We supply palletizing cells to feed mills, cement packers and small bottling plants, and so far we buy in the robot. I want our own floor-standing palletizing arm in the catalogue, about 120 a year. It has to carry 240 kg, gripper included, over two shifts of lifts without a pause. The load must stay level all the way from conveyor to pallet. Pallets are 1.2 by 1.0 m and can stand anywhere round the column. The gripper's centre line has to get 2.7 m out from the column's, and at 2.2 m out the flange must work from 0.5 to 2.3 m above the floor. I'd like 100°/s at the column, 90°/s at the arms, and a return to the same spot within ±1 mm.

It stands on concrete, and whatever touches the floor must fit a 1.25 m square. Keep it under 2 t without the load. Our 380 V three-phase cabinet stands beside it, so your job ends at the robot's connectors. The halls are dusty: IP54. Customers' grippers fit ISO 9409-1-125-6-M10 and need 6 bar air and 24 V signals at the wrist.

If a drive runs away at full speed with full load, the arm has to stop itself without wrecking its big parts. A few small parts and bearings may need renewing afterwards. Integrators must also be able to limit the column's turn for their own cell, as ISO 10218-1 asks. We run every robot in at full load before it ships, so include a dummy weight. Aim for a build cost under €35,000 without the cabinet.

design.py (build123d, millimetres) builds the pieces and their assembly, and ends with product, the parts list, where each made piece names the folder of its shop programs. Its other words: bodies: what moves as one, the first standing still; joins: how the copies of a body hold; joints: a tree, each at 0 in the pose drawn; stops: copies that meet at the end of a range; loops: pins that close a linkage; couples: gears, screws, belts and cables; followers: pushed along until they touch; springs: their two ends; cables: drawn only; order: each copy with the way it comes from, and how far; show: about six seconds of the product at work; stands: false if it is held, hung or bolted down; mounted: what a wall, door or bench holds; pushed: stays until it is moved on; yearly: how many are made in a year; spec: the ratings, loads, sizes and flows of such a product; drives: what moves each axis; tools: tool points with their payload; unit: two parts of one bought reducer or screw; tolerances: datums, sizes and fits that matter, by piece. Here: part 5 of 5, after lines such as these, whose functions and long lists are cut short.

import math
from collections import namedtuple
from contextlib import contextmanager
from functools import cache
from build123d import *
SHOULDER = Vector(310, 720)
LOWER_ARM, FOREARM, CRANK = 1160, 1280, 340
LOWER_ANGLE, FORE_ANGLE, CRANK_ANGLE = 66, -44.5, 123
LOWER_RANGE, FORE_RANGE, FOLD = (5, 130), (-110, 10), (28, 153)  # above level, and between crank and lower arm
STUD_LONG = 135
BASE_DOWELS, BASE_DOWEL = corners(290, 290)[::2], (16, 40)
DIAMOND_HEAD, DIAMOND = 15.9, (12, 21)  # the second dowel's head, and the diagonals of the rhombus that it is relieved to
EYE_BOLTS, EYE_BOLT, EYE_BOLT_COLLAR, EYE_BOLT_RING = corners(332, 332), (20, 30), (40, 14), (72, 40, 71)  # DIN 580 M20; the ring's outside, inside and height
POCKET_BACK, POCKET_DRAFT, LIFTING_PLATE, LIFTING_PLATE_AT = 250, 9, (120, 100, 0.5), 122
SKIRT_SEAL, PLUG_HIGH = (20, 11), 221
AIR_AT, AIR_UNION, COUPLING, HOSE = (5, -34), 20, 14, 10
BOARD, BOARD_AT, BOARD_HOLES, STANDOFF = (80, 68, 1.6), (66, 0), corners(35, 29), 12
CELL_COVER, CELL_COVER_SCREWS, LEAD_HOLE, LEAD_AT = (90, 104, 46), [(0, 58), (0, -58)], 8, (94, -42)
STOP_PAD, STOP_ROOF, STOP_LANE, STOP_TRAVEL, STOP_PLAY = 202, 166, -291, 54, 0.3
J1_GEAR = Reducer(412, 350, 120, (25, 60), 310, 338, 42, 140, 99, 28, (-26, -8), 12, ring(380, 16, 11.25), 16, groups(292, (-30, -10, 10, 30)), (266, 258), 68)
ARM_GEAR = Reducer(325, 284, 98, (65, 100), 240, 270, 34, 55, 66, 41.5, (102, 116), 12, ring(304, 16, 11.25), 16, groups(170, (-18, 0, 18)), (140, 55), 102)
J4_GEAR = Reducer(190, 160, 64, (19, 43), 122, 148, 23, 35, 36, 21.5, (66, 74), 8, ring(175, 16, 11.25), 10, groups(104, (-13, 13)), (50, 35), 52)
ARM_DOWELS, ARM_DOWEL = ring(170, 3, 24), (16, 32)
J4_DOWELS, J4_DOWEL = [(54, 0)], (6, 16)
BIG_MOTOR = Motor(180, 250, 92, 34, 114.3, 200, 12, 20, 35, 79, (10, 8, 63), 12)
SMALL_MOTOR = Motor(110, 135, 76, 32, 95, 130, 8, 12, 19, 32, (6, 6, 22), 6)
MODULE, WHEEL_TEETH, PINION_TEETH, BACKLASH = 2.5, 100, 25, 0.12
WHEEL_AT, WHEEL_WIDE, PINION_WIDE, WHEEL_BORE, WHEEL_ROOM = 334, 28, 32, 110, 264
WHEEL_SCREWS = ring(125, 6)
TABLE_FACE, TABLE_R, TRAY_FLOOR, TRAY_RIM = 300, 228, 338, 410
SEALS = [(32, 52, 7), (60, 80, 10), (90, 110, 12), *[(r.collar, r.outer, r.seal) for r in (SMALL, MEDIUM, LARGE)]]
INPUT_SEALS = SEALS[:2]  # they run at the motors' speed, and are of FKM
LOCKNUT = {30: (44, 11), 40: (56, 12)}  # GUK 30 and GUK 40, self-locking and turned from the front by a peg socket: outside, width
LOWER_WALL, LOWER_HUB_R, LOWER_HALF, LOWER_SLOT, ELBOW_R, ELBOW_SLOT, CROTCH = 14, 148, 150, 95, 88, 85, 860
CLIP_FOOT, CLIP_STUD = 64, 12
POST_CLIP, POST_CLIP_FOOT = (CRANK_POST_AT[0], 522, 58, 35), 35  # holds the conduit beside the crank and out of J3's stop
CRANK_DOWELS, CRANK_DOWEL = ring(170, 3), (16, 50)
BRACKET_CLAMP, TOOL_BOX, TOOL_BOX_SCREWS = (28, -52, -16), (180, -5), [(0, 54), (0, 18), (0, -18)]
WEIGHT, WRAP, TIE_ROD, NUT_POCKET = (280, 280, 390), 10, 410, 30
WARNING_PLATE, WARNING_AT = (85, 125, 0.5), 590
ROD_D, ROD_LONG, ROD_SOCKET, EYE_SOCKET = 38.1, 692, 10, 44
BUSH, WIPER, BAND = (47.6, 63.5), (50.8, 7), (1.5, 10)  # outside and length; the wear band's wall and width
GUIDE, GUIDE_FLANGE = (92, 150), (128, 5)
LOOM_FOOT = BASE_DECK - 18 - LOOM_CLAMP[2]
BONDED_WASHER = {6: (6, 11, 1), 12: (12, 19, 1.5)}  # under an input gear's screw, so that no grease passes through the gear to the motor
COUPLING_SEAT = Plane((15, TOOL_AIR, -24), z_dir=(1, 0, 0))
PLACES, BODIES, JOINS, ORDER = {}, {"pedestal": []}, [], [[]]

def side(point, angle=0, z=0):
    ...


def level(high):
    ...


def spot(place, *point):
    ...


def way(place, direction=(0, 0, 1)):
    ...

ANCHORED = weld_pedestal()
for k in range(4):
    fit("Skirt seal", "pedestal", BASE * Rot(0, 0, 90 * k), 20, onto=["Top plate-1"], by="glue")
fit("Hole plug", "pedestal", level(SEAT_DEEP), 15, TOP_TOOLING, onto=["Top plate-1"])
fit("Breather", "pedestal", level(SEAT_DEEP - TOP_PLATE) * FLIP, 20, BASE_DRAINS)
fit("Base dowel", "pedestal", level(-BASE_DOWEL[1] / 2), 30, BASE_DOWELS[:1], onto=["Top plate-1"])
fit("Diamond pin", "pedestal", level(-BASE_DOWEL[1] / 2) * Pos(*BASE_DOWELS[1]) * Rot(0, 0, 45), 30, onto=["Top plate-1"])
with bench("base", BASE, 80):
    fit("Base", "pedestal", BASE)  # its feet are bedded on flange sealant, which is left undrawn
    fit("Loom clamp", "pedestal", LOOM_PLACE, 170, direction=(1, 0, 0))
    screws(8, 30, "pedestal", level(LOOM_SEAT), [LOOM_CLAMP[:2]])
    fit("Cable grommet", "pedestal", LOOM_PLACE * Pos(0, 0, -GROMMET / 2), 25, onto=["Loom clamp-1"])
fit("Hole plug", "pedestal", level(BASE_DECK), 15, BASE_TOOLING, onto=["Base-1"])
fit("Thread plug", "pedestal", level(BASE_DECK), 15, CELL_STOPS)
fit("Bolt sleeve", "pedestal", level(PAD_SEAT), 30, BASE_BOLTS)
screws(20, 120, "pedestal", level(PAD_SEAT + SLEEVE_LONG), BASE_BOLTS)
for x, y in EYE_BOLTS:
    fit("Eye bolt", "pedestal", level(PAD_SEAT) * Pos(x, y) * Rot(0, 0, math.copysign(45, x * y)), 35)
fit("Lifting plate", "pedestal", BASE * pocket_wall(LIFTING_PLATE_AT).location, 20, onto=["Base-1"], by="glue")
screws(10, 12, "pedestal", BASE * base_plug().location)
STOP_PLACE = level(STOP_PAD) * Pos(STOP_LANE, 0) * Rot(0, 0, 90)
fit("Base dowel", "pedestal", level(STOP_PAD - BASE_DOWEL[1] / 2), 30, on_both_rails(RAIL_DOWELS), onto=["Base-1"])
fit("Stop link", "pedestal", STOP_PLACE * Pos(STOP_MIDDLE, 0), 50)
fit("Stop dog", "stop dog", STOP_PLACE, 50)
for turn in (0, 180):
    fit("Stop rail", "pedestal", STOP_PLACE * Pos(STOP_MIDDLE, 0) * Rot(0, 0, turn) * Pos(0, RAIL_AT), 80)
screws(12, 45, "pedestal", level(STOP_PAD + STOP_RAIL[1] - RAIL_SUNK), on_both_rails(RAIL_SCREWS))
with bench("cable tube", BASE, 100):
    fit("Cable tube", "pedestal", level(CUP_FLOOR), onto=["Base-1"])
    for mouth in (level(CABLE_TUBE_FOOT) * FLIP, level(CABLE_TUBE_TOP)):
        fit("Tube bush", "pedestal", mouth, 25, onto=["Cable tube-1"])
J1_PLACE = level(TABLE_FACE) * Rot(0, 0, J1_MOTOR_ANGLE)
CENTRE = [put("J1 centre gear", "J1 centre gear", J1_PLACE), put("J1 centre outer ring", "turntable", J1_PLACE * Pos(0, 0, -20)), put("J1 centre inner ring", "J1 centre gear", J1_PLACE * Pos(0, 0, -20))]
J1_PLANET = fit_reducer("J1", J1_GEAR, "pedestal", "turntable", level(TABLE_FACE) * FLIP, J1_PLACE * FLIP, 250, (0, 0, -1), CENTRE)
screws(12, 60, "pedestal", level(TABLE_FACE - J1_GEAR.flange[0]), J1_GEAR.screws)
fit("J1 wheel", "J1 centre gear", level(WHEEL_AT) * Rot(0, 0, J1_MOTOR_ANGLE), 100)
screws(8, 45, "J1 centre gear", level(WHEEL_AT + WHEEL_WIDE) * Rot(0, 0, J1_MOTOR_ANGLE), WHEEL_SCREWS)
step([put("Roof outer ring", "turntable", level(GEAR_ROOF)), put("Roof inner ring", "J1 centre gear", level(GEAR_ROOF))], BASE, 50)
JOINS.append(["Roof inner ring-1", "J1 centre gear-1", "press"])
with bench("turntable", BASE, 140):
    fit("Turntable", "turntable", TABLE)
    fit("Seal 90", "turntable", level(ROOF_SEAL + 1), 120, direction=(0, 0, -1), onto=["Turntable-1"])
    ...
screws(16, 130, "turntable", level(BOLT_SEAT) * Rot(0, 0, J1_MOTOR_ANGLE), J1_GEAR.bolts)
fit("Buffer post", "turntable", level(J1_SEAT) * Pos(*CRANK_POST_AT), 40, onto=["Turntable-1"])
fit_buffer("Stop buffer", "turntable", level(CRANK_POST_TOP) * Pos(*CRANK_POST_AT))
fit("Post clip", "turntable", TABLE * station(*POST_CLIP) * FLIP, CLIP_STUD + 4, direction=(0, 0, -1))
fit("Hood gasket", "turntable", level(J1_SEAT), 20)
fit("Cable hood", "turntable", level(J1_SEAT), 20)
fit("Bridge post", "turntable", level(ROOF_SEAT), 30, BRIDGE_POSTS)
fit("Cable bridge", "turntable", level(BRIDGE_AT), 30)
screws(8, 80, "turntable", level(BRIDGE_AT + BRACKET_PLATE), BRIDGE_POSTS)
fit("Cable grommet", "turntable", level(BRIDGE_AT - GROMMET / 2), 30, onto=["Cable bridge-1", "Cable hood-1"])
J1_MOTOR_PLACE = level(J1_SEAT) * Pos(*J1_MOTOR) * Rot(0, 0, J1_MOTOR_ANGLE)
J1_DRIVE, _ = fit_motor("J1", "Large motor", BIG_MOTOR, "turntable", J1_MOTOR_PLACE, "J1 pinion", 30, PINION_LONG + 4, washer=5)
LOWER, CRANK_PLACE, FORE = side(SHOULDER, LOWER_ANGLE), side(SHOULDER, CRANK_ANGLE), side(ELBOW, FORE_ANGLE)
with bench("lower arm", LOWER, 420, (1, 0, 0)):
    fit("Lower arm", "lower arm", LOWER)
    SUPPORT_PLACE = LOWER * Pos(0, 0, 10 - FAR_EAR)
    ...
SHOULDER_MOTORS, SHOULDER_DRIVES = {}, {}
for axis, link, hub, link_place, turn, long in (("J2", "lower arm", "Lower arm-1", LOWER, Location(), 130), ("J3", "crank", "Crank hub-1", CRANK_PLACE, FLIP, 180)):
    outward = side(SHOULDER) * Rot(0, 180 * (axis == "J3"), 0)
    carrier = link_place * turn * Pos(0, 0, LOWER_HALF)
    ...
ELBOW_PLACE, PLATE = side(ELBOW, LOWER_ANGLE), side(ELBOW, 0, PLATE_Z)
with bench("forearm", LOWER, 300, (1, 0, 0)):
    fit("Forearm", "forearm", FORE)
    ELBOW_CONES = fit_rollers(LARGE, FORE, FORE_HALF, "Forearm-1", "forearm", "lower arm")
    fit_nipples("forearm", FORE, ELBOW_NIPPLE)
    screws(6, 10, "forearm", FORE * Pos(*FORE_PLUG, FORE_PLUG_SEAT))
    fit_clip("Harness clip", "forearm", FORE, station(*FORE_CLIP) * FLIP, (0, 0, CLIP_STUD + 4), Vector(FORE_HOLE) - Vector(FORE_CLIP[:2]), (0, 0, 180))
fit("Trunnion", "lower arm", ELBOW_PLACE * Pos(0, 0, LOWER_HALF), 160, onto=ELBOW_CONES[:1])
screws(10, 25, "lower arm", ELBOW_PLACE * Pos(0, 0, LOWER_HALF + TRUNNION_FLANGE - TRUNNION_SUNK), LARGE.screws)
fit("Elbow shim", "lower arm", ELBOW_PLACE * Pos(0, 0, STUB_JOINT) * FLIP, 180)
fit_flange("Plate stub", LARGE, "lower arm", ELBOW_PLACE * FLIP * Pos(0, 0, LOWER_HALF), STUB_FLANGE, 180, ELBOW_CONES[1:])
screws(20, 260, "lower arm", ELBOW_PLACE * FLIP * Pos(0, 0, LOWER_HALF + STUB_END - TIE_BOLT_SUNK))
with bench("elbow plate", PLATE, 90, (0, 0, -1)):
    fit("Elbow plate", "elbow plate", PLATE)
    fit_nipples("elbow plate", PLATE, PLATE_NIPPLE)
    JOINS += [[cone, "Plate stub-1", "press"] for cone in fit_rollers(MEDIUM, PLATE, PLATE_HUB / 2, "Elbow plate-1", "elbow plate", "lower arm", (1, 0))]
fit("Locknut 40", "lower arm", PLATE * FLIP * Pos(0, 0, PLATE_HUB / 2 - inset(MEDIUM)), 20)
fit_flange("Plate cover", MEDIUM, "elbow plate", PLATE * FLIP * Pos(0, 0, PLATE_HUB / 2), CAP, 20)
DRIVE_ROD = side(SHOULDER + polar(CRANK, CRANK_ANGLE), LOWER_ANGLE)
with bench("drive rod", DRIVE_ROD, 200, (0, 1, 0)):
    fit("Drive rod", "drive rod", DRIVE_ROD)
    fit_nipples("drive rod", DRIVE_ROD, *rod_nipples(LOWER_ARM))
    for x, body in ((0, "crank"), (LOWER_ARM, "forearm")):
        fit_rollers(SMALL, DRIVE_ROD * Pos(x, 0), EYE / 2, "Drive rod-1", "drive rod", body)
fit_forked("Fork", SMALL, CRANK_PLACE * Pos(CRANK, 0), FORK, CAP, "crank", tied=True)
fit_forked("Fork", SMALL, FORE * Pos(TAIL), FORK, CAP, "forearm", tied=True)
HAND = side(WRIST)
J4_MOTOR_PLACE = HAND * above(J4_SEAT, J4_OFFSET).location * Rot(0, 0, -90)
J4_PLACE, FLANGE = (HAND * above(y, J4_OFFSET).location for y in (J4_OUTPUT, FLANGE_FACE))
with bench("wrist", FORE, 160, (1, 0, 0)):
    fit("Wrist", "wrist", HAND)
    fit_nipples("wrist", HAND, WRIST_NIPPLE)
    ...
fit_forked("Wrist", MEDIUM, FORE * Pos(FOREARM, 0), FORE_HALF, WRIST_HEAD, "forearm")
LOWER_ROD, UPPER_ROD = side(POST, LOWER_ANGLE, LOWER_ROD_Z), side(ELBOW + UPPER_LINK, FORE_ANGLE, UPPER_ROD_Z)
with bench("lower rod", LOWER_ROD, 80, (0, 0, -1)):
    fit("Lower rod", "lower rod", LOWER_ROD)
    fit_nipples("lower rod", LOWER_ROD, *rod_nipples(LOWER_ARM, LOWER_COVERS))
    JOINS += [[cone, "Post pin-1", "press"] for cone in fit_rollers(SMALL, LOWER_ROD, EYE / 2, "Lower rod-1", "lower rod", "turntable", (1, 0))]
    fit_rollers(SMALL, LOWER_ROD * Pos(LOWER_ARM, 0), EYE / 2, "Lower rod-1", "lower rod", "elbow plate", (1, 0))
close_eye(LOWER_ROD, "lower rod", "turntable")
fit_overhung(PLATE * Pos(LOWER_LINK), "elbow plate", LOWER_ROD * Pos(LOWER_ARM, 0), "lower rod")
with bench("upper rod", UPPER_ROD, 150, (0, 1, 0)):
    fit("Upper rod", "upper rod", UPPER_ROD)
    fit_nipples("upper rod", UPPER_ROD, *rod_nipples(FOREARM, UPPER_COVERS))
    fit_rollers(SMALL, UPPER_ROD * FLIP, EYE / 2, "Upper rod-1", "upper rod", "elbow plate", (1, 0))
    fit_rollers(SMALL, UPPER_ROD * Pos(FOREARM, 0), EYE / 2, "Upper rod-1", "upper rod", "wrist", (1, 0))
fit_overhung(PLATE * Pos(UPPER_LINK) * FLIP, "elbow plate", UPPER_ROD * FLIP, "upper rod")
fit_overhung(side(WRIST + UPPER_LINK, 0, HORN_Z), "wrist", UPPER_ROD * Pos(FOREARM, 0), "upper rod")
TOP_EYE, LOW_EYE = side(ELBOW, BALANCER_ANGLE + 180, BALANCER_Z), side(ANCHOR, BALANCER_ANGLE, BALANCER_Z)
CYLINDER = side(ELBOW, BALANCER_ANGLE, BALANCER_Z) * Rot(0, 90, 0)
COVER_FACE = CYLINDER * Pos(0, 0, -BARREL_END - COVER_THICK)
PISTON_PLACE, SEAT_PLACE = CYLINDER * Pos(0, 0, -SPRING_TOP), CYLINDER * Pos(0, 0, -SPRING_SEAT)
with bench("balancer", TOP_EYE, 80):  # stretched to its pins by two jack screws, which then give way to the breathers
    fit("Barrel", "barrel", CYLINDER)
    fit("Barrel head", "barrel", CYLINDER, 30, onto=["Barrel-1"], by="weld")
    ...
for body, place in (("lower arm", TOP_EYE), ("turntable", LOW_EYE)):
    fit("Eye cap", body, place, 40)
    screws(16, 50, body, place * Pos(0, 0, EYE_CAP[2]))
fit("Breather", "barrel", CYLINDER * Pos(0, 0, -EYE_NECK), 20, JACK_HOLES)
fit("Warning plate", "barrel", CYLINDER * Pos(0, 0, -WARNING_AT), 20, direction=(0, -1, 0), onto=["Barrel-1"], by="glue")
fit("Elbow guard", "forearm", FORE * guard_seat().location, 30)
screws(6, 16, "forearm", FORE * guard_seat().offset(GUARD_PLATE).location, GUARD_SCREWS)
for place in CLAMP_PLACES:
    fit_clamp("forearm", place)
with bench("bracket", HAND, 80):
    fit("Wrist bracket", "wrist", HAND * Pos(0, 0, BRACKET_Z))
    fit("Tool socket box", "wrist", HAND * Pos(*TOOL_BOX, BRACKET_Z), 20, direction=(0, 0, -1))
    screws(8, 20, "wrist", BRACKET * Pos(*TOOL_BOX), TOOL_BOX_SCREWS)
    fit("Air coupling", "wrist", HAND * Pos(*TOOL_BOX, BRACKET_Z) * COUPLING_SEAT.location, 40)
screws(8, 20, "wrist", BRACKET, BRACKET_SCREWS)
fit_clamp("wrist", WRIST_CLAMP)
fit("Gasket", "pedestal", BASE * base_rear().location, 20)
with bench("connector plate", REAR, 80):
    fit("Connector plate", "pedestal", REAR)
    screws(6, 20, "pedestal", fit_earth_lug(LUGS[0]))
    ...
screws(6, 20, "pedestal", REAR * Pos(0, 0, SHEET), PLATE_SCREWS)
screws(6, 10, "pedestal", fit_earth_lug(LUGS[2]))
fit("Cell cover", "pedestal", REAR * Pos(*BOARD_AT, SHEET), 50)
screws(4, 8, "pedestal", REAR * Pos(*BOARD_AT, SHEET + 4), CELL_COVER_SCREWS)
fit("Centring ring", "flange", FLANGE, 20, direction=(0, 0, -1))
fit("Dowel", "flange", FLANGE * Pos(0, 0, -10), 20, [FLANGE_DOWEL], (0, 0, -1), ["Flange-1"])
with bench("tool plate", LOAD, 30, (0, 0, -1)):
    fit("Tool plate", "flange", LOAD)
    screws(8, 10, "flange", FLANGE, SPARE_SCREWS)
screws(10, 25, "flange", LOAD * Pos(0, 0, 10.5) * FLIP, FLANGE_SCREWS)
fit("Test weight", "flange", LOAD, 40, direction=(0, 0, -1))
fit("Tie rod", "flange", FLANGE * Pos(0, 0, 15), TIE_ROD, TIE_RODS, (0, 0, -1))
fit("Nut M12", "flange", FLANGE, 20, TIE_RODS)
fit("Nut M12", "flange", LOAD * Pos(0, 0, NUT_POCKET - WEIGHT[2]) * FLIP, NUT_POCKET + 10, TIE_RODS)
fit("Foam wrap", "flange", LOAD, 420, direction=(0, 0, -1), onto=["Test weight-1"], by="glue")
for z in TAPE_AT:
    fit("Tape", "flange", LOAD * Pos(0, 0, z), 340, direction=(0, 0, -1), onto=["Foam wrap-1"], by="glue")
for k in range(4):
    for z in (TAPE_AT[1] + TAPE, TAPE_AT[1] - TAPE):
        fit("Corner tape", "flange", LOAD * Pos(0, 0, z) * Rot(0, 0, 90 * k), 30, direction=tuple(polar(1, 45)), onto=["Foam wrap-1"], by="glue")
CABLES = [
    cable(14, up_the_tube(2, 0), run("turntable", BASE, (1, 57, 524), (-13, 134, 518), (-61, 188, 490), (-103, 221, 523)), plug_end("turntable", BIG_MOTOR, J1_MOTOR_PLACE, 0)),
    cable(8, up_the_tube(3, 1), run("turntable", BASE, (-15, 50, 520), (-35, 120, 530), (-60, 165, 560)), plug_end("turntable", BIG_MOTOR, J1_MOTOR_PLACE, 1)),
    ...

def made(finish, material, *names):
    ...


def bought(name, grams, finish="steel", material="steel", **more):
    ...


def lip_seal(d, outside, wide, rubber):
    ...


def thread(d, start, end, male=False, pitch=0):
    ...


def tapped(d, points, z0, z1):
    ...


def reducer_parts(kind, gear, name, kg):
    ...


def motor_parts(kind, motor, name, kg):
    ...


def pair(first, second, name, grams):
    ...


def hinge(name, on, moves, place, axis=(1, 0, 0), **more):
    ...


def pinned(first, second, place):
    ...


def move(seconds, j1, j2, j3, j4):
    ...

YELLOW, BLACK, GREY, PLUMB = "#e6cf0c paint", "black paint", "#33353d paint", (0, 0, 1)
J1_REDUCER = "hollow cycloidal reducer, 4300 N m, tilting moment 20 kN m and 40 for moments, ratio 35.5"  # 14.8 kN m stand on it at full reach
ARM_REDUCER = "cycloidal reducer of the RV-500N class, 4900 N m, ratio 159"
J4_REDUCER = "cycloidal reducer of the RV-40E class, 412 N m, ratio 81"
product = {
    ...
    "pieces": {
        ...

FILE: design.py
        **made("blackened steel", "mild steel S235", "Cable tube"),
        **made("steel", "case-hardening steel 16MnCr5", "J1 wheel", "J1 pinion"),
        **made(BLACK, "structural steel S355", "Barrel", "Barrel head", "Barrel eye", "Barrel cover", "Rod eye"),
        **made(BLACK, "mild steel S235", "Elbow guard", "Wrist bracket", "Connector plate", "Cable bridge"),
        **made("steel", "mild steel S235", "Fork shim", "Wrist shim", "Elbow shim", "Tip shim"),
        **made("chrome", "hardened shaft steel", "Balancer rod"),
        **made("white plastic", "acetal (POM)", "Spring guide"),
        **made("blackened steel", "spring steel", "Outer spring", "Inner spring"),
        **made("aluminium", "aluminium 6061-T6", "Tool plate", "Cable hood"),
        **made("aluminium", "aluminium 6063-T6", "Stop buffer", "Arm buffer"),
        **made("black rubber", "rubber NBR", "Gasket", "Hood gasket"),
        **made("green", "FR4", "Battery board"),
        **reducer_parts("J1", J1_GEAR, J1_REDUCER, 72),
        **reducer_parts("Shoulder", ARM_GEAR, ARM_REDUCER, 50),
        **reducer_parts("J4", J4_GEAR, J4_REDUCER, 9),
        "J1 centre gear": bought(J1_REDUCER, 3300, threads=tapped(8, WHEEL_SCREWS, WHEEL_AT - TABLE_FACE, WHEEL_AT - TABLE_FACE - 20)),
        **pair("J1 centre outer ring", "J1 centre inner ring", J1_REDUCER, 500),
        "Shoulder input gear": bought(ARM_REDUCER, 1500),
        "J4 input gear": bought(J4_REDUCER, 180),
        **motor_parts("Large motor", BIG_MOTOR, "AC servo motor 180 frame, 380 V 7.5 kW 48 N m, 3000 rpm at most, with thermal protector, 24 V brake and absolute encoder", 38),
        **motor_parts("Small motor", SMALL_MOTOR, "AC servo motor 110 frame, 380 V 1.8 kW 6 N m, with thermal protector, 24 V brake and absolute encoder", 6),
        **pair("Bearing 30 cup", "Bearing 30 cone", "tapered roller bearing 32006", 170),
        **pair("Bearing 40 cup", "Bearing 40 cone", "tapered roller bearing 32008", 280),
        **pair("Bearing 65 cup", "Bearing 65 cone", "tapered roller bearing 32013", 630),
        **pair("Support outer ring", "Support inner ring", "sealed ball bearing 61840 C3", 2700),
        **pair("Roof outer ring", "Roof inner ring", "ball bearing 61821", 320),
        **pair("Ball joint ring", "Ball joint ball", "maintenance-free spherical plain bearing GE 40", 320),
        **{f"Seal {size[0]}": lip_seal(*size, "FKM" if size in INPUT_SEALS else "NBR") for size in SEALS},
        **{f"Bonded washer M{d}": bought("steel sealing washer with a bonded NBR lip {}x{}x{}".format(*BONDED_WASHER[d]), grams, "zinc steel") for d, grams in ((6, 0.4), (12, 1.6))},
        **{f"Locknut {d}": bought(f"self-locking locknut with nylon ring GUK M{d}x1.5", 2 * d, threads=[thread(d, (0, 0, 0), (0, 0, wide), pitch=1.5)]) for d, (_, wide) in LOCKNUT.items()},

        **{name: {"bought": "ISO4762 " + name.split()[1], "finish": "zinc steel"} for name in PLACES if name.startswith("Screw")},
        "Anchor stud": {"bought": f"ROD M16x{STUD_LONG}"},
        "Washer M16": {"bought": "ISO7089 M16"},
        "Tie rod": {"bought": f"ROD M12x{TIE_ROD}"},
        "Nut M6": {"bought": "ISO4032 M6"},
        "Nut M12": {"bought": "ISO4032 M12"},
        "Nut M16": {"bought": "ISO4032 M16"},
        "Dowel": {"bought": "ISO2338 10x20"},
        **{name: bought("slotted spring pin ISO 8752 {}x{}".format(*size), grams, material="spring steel") for name, size, grams in (("Carrier dowel", ARM_DOWEL, 29), ("Flange dowel", J4_DOWEL, 2.2))},
        **{name: bought(f"hardened dowel pin ISO 8734 {d}x{long}", round(d * d * long / 162))
           for name, (d, long) in (("Crank dowel", CRANK_DOWEL), ("Base dowel", BASE_DOWEL))},
        "Diamond pin": bought("hardened and ground diamond dowel pin {}x{}, shank m6, head {}".format(*BASE_DOWEL, DIAMOND_HEAD), 50),
        "Guide bush": bought("self-lubricating graphite-plugged bronze bush {}x{}x{}".format(ROD_D, *BUSH), 300, "bronze", "bronze"),
        "Rod wiper": bought("rod wiper {}x{}x{} NBR".format(ROD_D, *WIPER), 14, "black rubber", "rubber NBR"),
        "Wear band": bought("bronze-filled PTFE wear strip {}x{}".format(*BAND), 24, "brown plastic", "PTFE", flexible=True),
        "Breather": bought("sintered breather and drain plug M12", 16, "blackened steel", threads=[thread(12, (0, 0, 0), (0, 0, -10), True)]),
        "Grease nipple": bought("grease nipple DIN 71412 A M6", 2.5, "zinc steel", threads=[thread(6, (0, 0, 0), (0, 0, -5.5), True)]),
        "Standoff": {"bought": f"STANDOFF M3x{STANDOFF}"},
        "Clamp washer": bought("large washer ISO 7093 M8", 6, "zinc steel"),
        "End washer": bought("shaft end washer 13x55x5", 88),
        "Eye bolt": bought(f"eye bolt DIN 580 M{EYE_BOLT[0]}", 450, "blackened steel", threads=[thread(EYE_BOLT[0], (0, 0, 0), (0, 0, -EYE_BOLT[1]), True)]),
        "J1 buffer": bought("polyurethane buffer 44x50 M10", 100, "black rubber", "TPU", threads=[thread(10, (0, 0, 0), (0, 0, -13), True)]),
        "Power plug": bought("keyed angle plug M32, 4 + 2 poles 630 V 70 A", 260, "blackened steel", "zinc", threads=[thread(32, (0, 0, -11), (0, 0, 0), pitch=1.5)]),
        "J4 power plug": bought("keyed angle plug M23, 4 + 2 poles 630 V 30 A", 120, "blackened steel", "zinc", threads=[thread(23, (0, 0, -11), (0, 0, 0), pitch=1)]),
        "Signal plug": bought("keyed angle plug M18, 9 poles 60 V 3 A", 70, "blackened steel", "zinc", threads=[thread(18, (0, 0, -11), (0, 0, 0), pitch=1.5)]),
        "Power socket": bought("heavy-duty socket 16B, 12 + 8 poles 690 V 70 A", 330, "grey paint", "aluminium"),
        "Signal socket": bought("heavy-duty socket 16B, 72 poles 250 V 10 A", 280, "grey paint", "aluminium"),
        "Air union": bought("push-in bulkhead union for 10 hose, M20x1", 50, "brass", "brass", threads=[thread(AIR_UNION, (0, 0, 0), (0, 0, -24), True, 1)]),
        "Union nut": bought("bulkhead nut M20x1", 8, "brass", "brass", threads=[thread(AIR_UNION, (0, 0, 0), (0, 0, 5), pitch=1)]),
        "Cell cover": bought("flanged polycarbonate box with its seal, {}x{}x{}".format(*CELL_COVER), 80, "black plastic", "PC"),
        "Lead grommet": bought("rubber grommet for 5 cable", 0.5, "black rubber", "rubber EPDM"),
        "Cable grommet": bought("split cable grommet for nine cables and a hose", 70, "black rubber", "rubber EPDM"),
        "Loom clamp": bought("two-part pipe clamp 76 with M8 foot", 190, "zinc steel", threads=[thread(8, (-LOOM_FOOT, 0, 0), (18 - LOOM_FOOT, 0, 0))]),
        "Tube bush": bought("nylon conduit bush for a 76 bore", 28, "black plastic", "PA"),
        "Conduit grommet": bought("rubber grommet for 38 conduit", 25, "black rubber", "rubber EPDM"),
        **{name: bought(f"{kind} for 32 conduit, on an M8 stand-off", 20, "black plastic", "PA", threads=[thread(8, (0, 0, foot), (0, 0, foot + CLIP_STUD), True)])
           for name, kind, foot in (("Harness clip", "hinged clip", CLIP_FOOT), ("Harness guide", "hinged sliding guide", CLIP_FOOT), ("Post clip", "short hinged clip", POST_CLIP_FOOT))},
        "Thread plug": bought("threaded sealing plug M16", 2, YELLOW, "PA", threads=[thread(16, (0, 0, 0), (0, 0, -10), True)]),
        "Warning plate": bought("self-adhesive aluminium plate {}x{}x{}".format(*WARNING_PLATE), 15, "aluminium", "aluminium"),
        "Lifting plate": bought("self-adhesive aluminium plate {}x{}x{}, printed with the lifting rules".format(*LIFTING_PLATE), 16, "aluminium", "aluminium"),
        "Hole plug": bought("rubber sealing plug for a 6.6 hole", 1, YELLOW, "rubber EPDM"),
        "Skirt seal": bought("self-adhesive closed-cell foam strip {}x{}".format(*SKIRT_SEAL), 12, "black rubber", "EPDM foam rubber"),
        "Toothed washer": bought("toothed lock washer DIN 6798 A M6", 0.35, "zinc steel"),
        "Earth lug": bought("ring terminal M6 for 6 mm2 earth wire", 3, "copper", "copper"),
        "Conduit clamp": bought("two-screw clamp for 32 conduit", 70, "black plastic", "PP"),
        "Tool socket box": bought("tool signal box, two M23 sockets 24 V", 380, BLACK, "aluminium",
                                  threads=[*tapped(8, TOOL_BOX_SCREWS, 0, -14), thread(COUPLING, *[spot(COUPLING_SEAT.location, 0, 0, z) for z in (0, -30)], pitch=1)]),
        "Air coupling": bought("bulkhead quick coupling NW 7.2 for 10 hose, M14x1", 45, "blackened steel", threads=[thread(COUPLING, (0, 0, 0), (0, 0, -35), True, 1)]),
        "Test weight": bought("steel test weight", 236000, "blackened steel", prop=True),
        "Foam wrap": bought("polyethylene foam wrap", 200, "#c9cbd8 plastic", "foam", prop=True),
        "Tape": bought("hazard tape 38 wide", 20, "#2b2b2b plastic", "PVC", prop=True),
        "Corner tape": bought("strip of hazard tape 38 wide", 1, "#2b2b2b plastic", "PVC", prop=True),
    },
    "bodies": BODIES,
    "joins": JOINS,
    # The ranges are the controller's; J2's two ends and J3's upper one are 1 degree short of their stops.
    # It also keeps crank and lower arm within FOLD, 1 to 3 degrees short of the buffers between them;
    # "after" gives a pose in which each arm has its whole range. The passive joints swing only as far as their loops take them
    "joints": [
        hinge("J1", "pedestal", "turntable", level(TABLE_FACE), PLUMB, range=[-180, 180]),
        hinge("J2", "turntable", "lower arm", side(SHOULDER, 0, LOWER_HALF), range=[LOWER_ANGLE - a for a in LOWER_RANGE[::-1]], after={"J3": CRANK_ANGLE - LOWER_RANGE[0] - FOLD[1]}),
        hinge("J3", "turntable", "crank", side(SHOULDER, 0, -LOWER_HALF), range=[FORE_ANGLE - a for a in FORE_RANGE[::-1]], after={"J2": 39}),
        hinge("elbow", "lower arm", "forearm", FORE),
        hinge("wrist pivot", "forearm", "wrist", HAND),
        hinge("J4", "wrist", "flange", J4_PLACE, PLUMB, range=[-360, 360]),
        hinge("crank pin", "crank", "drive rod", DRIVE_ROD),
        hinge("plate pivot", "lower arm", "elbow plate", PLATE),
        hinge("post pin", "turntable", "lower rod", LOWER_ROD),
        hinge("plate pin", "elbow plate", "upper rod", UPPER_ROD),
        hinge("trunnion", "lower arm", "barrel", TOP_EYE),
        {**hinge("balancer", "barrel", "balancer rod", COVER_FACE, way(CYLINDER, (0, 0, -1))), "type": "slide"},
        {**hinge("stop dog", "pedestal", "stop dog", STOP_PLACE, way(STOP_PLACE, (1, 0, 0)), range=[-STOP_TRAVEL, STOP_TRAVEL]), "type": "slide"},
        hinge("J1 centre gear", "turntable", "J1 centre gear", J1_PLACE, PLUMB),
        hinge("J1 rotor", "turntable", "J1 rotor", J1_MOTOR_PLACE, PLUMB),
        *[hinge(f"{axis} rotor", "turntable", f"{axis} rotor", place) for axis, place in SHOULDER_MOTORS.items()],
        hinge("J4 rotor", "wrist", "J4 rotor", J4_MOTOR_PLACE, PLUMB),
    ],
    "stops": [{"joint": "stop dog", "at": end, "between": ["Stop dog-1", "Stop link-1"]} for end in (-STOP_TRAVEL, STOP_TRAVEL)],
    "followers": [{"joint": "stop dog", "between": ["Stop dog-1", "Stop pin-1"], "pushed": True}],
    "loops": [
        pinned("drive rod", "forearm", DRIVE_ROD * Pos(LOWER_ARM, 0)),
        pinned("lower rod", "elbow plate", LOWER_ROD * Pos(LOWER_ARM, 0)),
        pinned("upper rod", "wrist", UPPER_ROD * Pos(FOREARM, 0)),
        pinned("balancer rod", "turntable", LOW_EYE),
    ],
    "couples": [
        {"follows": "J1 centre gear", "drive": "J1", "ratio": 35.5, "between": ["J1 centre gear-1", J1_PLANET], "unit": True},
        {"follows": "J1 rotor", "drive": "J1 centre gear", "ratio": -WHEEL_TEETH / PINION_TEETH, "between": ["J1 pinion-1", "J1 wheel-1"]},
        *[{"follows": f"{axis} rotor", "drive": axis, "ratio": 159, "between": gears, "unit": True} for axis, (_, gears) in SHOULDER_DRIVES.items()],
        {"follows": "J4 rotor", "drive": "J4", "ratio": 81, "between": [J4_PINION, J4_PLANET], "unit": True},
    ],
    # The large motors give 48 x 159 x 0.8 = 6100 N m at J2 and J3 and 5450 at J1, so there the reducers set the rating.
    # At full reach J2 carries 6800 N m, of which the balancer takes 3200; its drive is left with 3800 at most. J3 carries 4370 with the forearm level;
    # with 2000 more to start and 2000 less to stop, lifts without a pause have an RMS of 4800, which is 79% of what its motor gives.
    "drives": [
        {"joint": "J1", "by": J1_DRIVE, "rated": 3950, "peak": 8600, "speed": 120, "brake": True},
        *[{"joint": axis, "by": drive, "rated": 4900, "peak": 11000, "speed": 110, "brake": True} for axis, (drive, _) in SHOULDER_DRIVES.items()],
        {"joint": "J4", "by": J4_DRIVE, "rated": 385, "peak": 1000, "speed": 290, "brake": True},
    ],
    "tools": [{"on": "Flange-1", "at": spot(FLANGE, 0, 0, 0), "payload_kg": 240}],
    "springs": [{"copy": name, "from": ["barrel", spot(SEAT_PLACE, 0, 0, inset_by)], "to": ["balancer rod", spot(PISTON_PLACE, 0, 0, -inset_by)]}
                for name, inset_by in (("Outer spring-1", 0), ("Inner spring-1", GUIDE_FLANGE[1]))],
    # Each pair is screwed together, and its dowel holes are reamed 15.97 in one pass, through the hub or the rail.
    # It is marked and parted, and the holes in the crank or rail are eased to 16 H7, so that it slides onto the dowels
    "tolerances": {"together": [["Crank hub", "Crank"], ["Stop rail", "Base"]]},
    "cables": CABLES,
    "order": ORDER[0],
    "show": [move(1, 0, 20, 18, 0), move(1, 0, -12, -22, 0), move(1.5, 95, 10, -20, -95), move(1, 95, 36, 0, -185), move(1, 95, -10, -20, -185), move(2, -90, -10, -20, 180), move(1.2, 0, 0, 0, 0)],
    "stands": False,
    "mounted": ANCHORED,
    "spec": {"grams": 1700000, "volts": 380, "ip": 54},
}
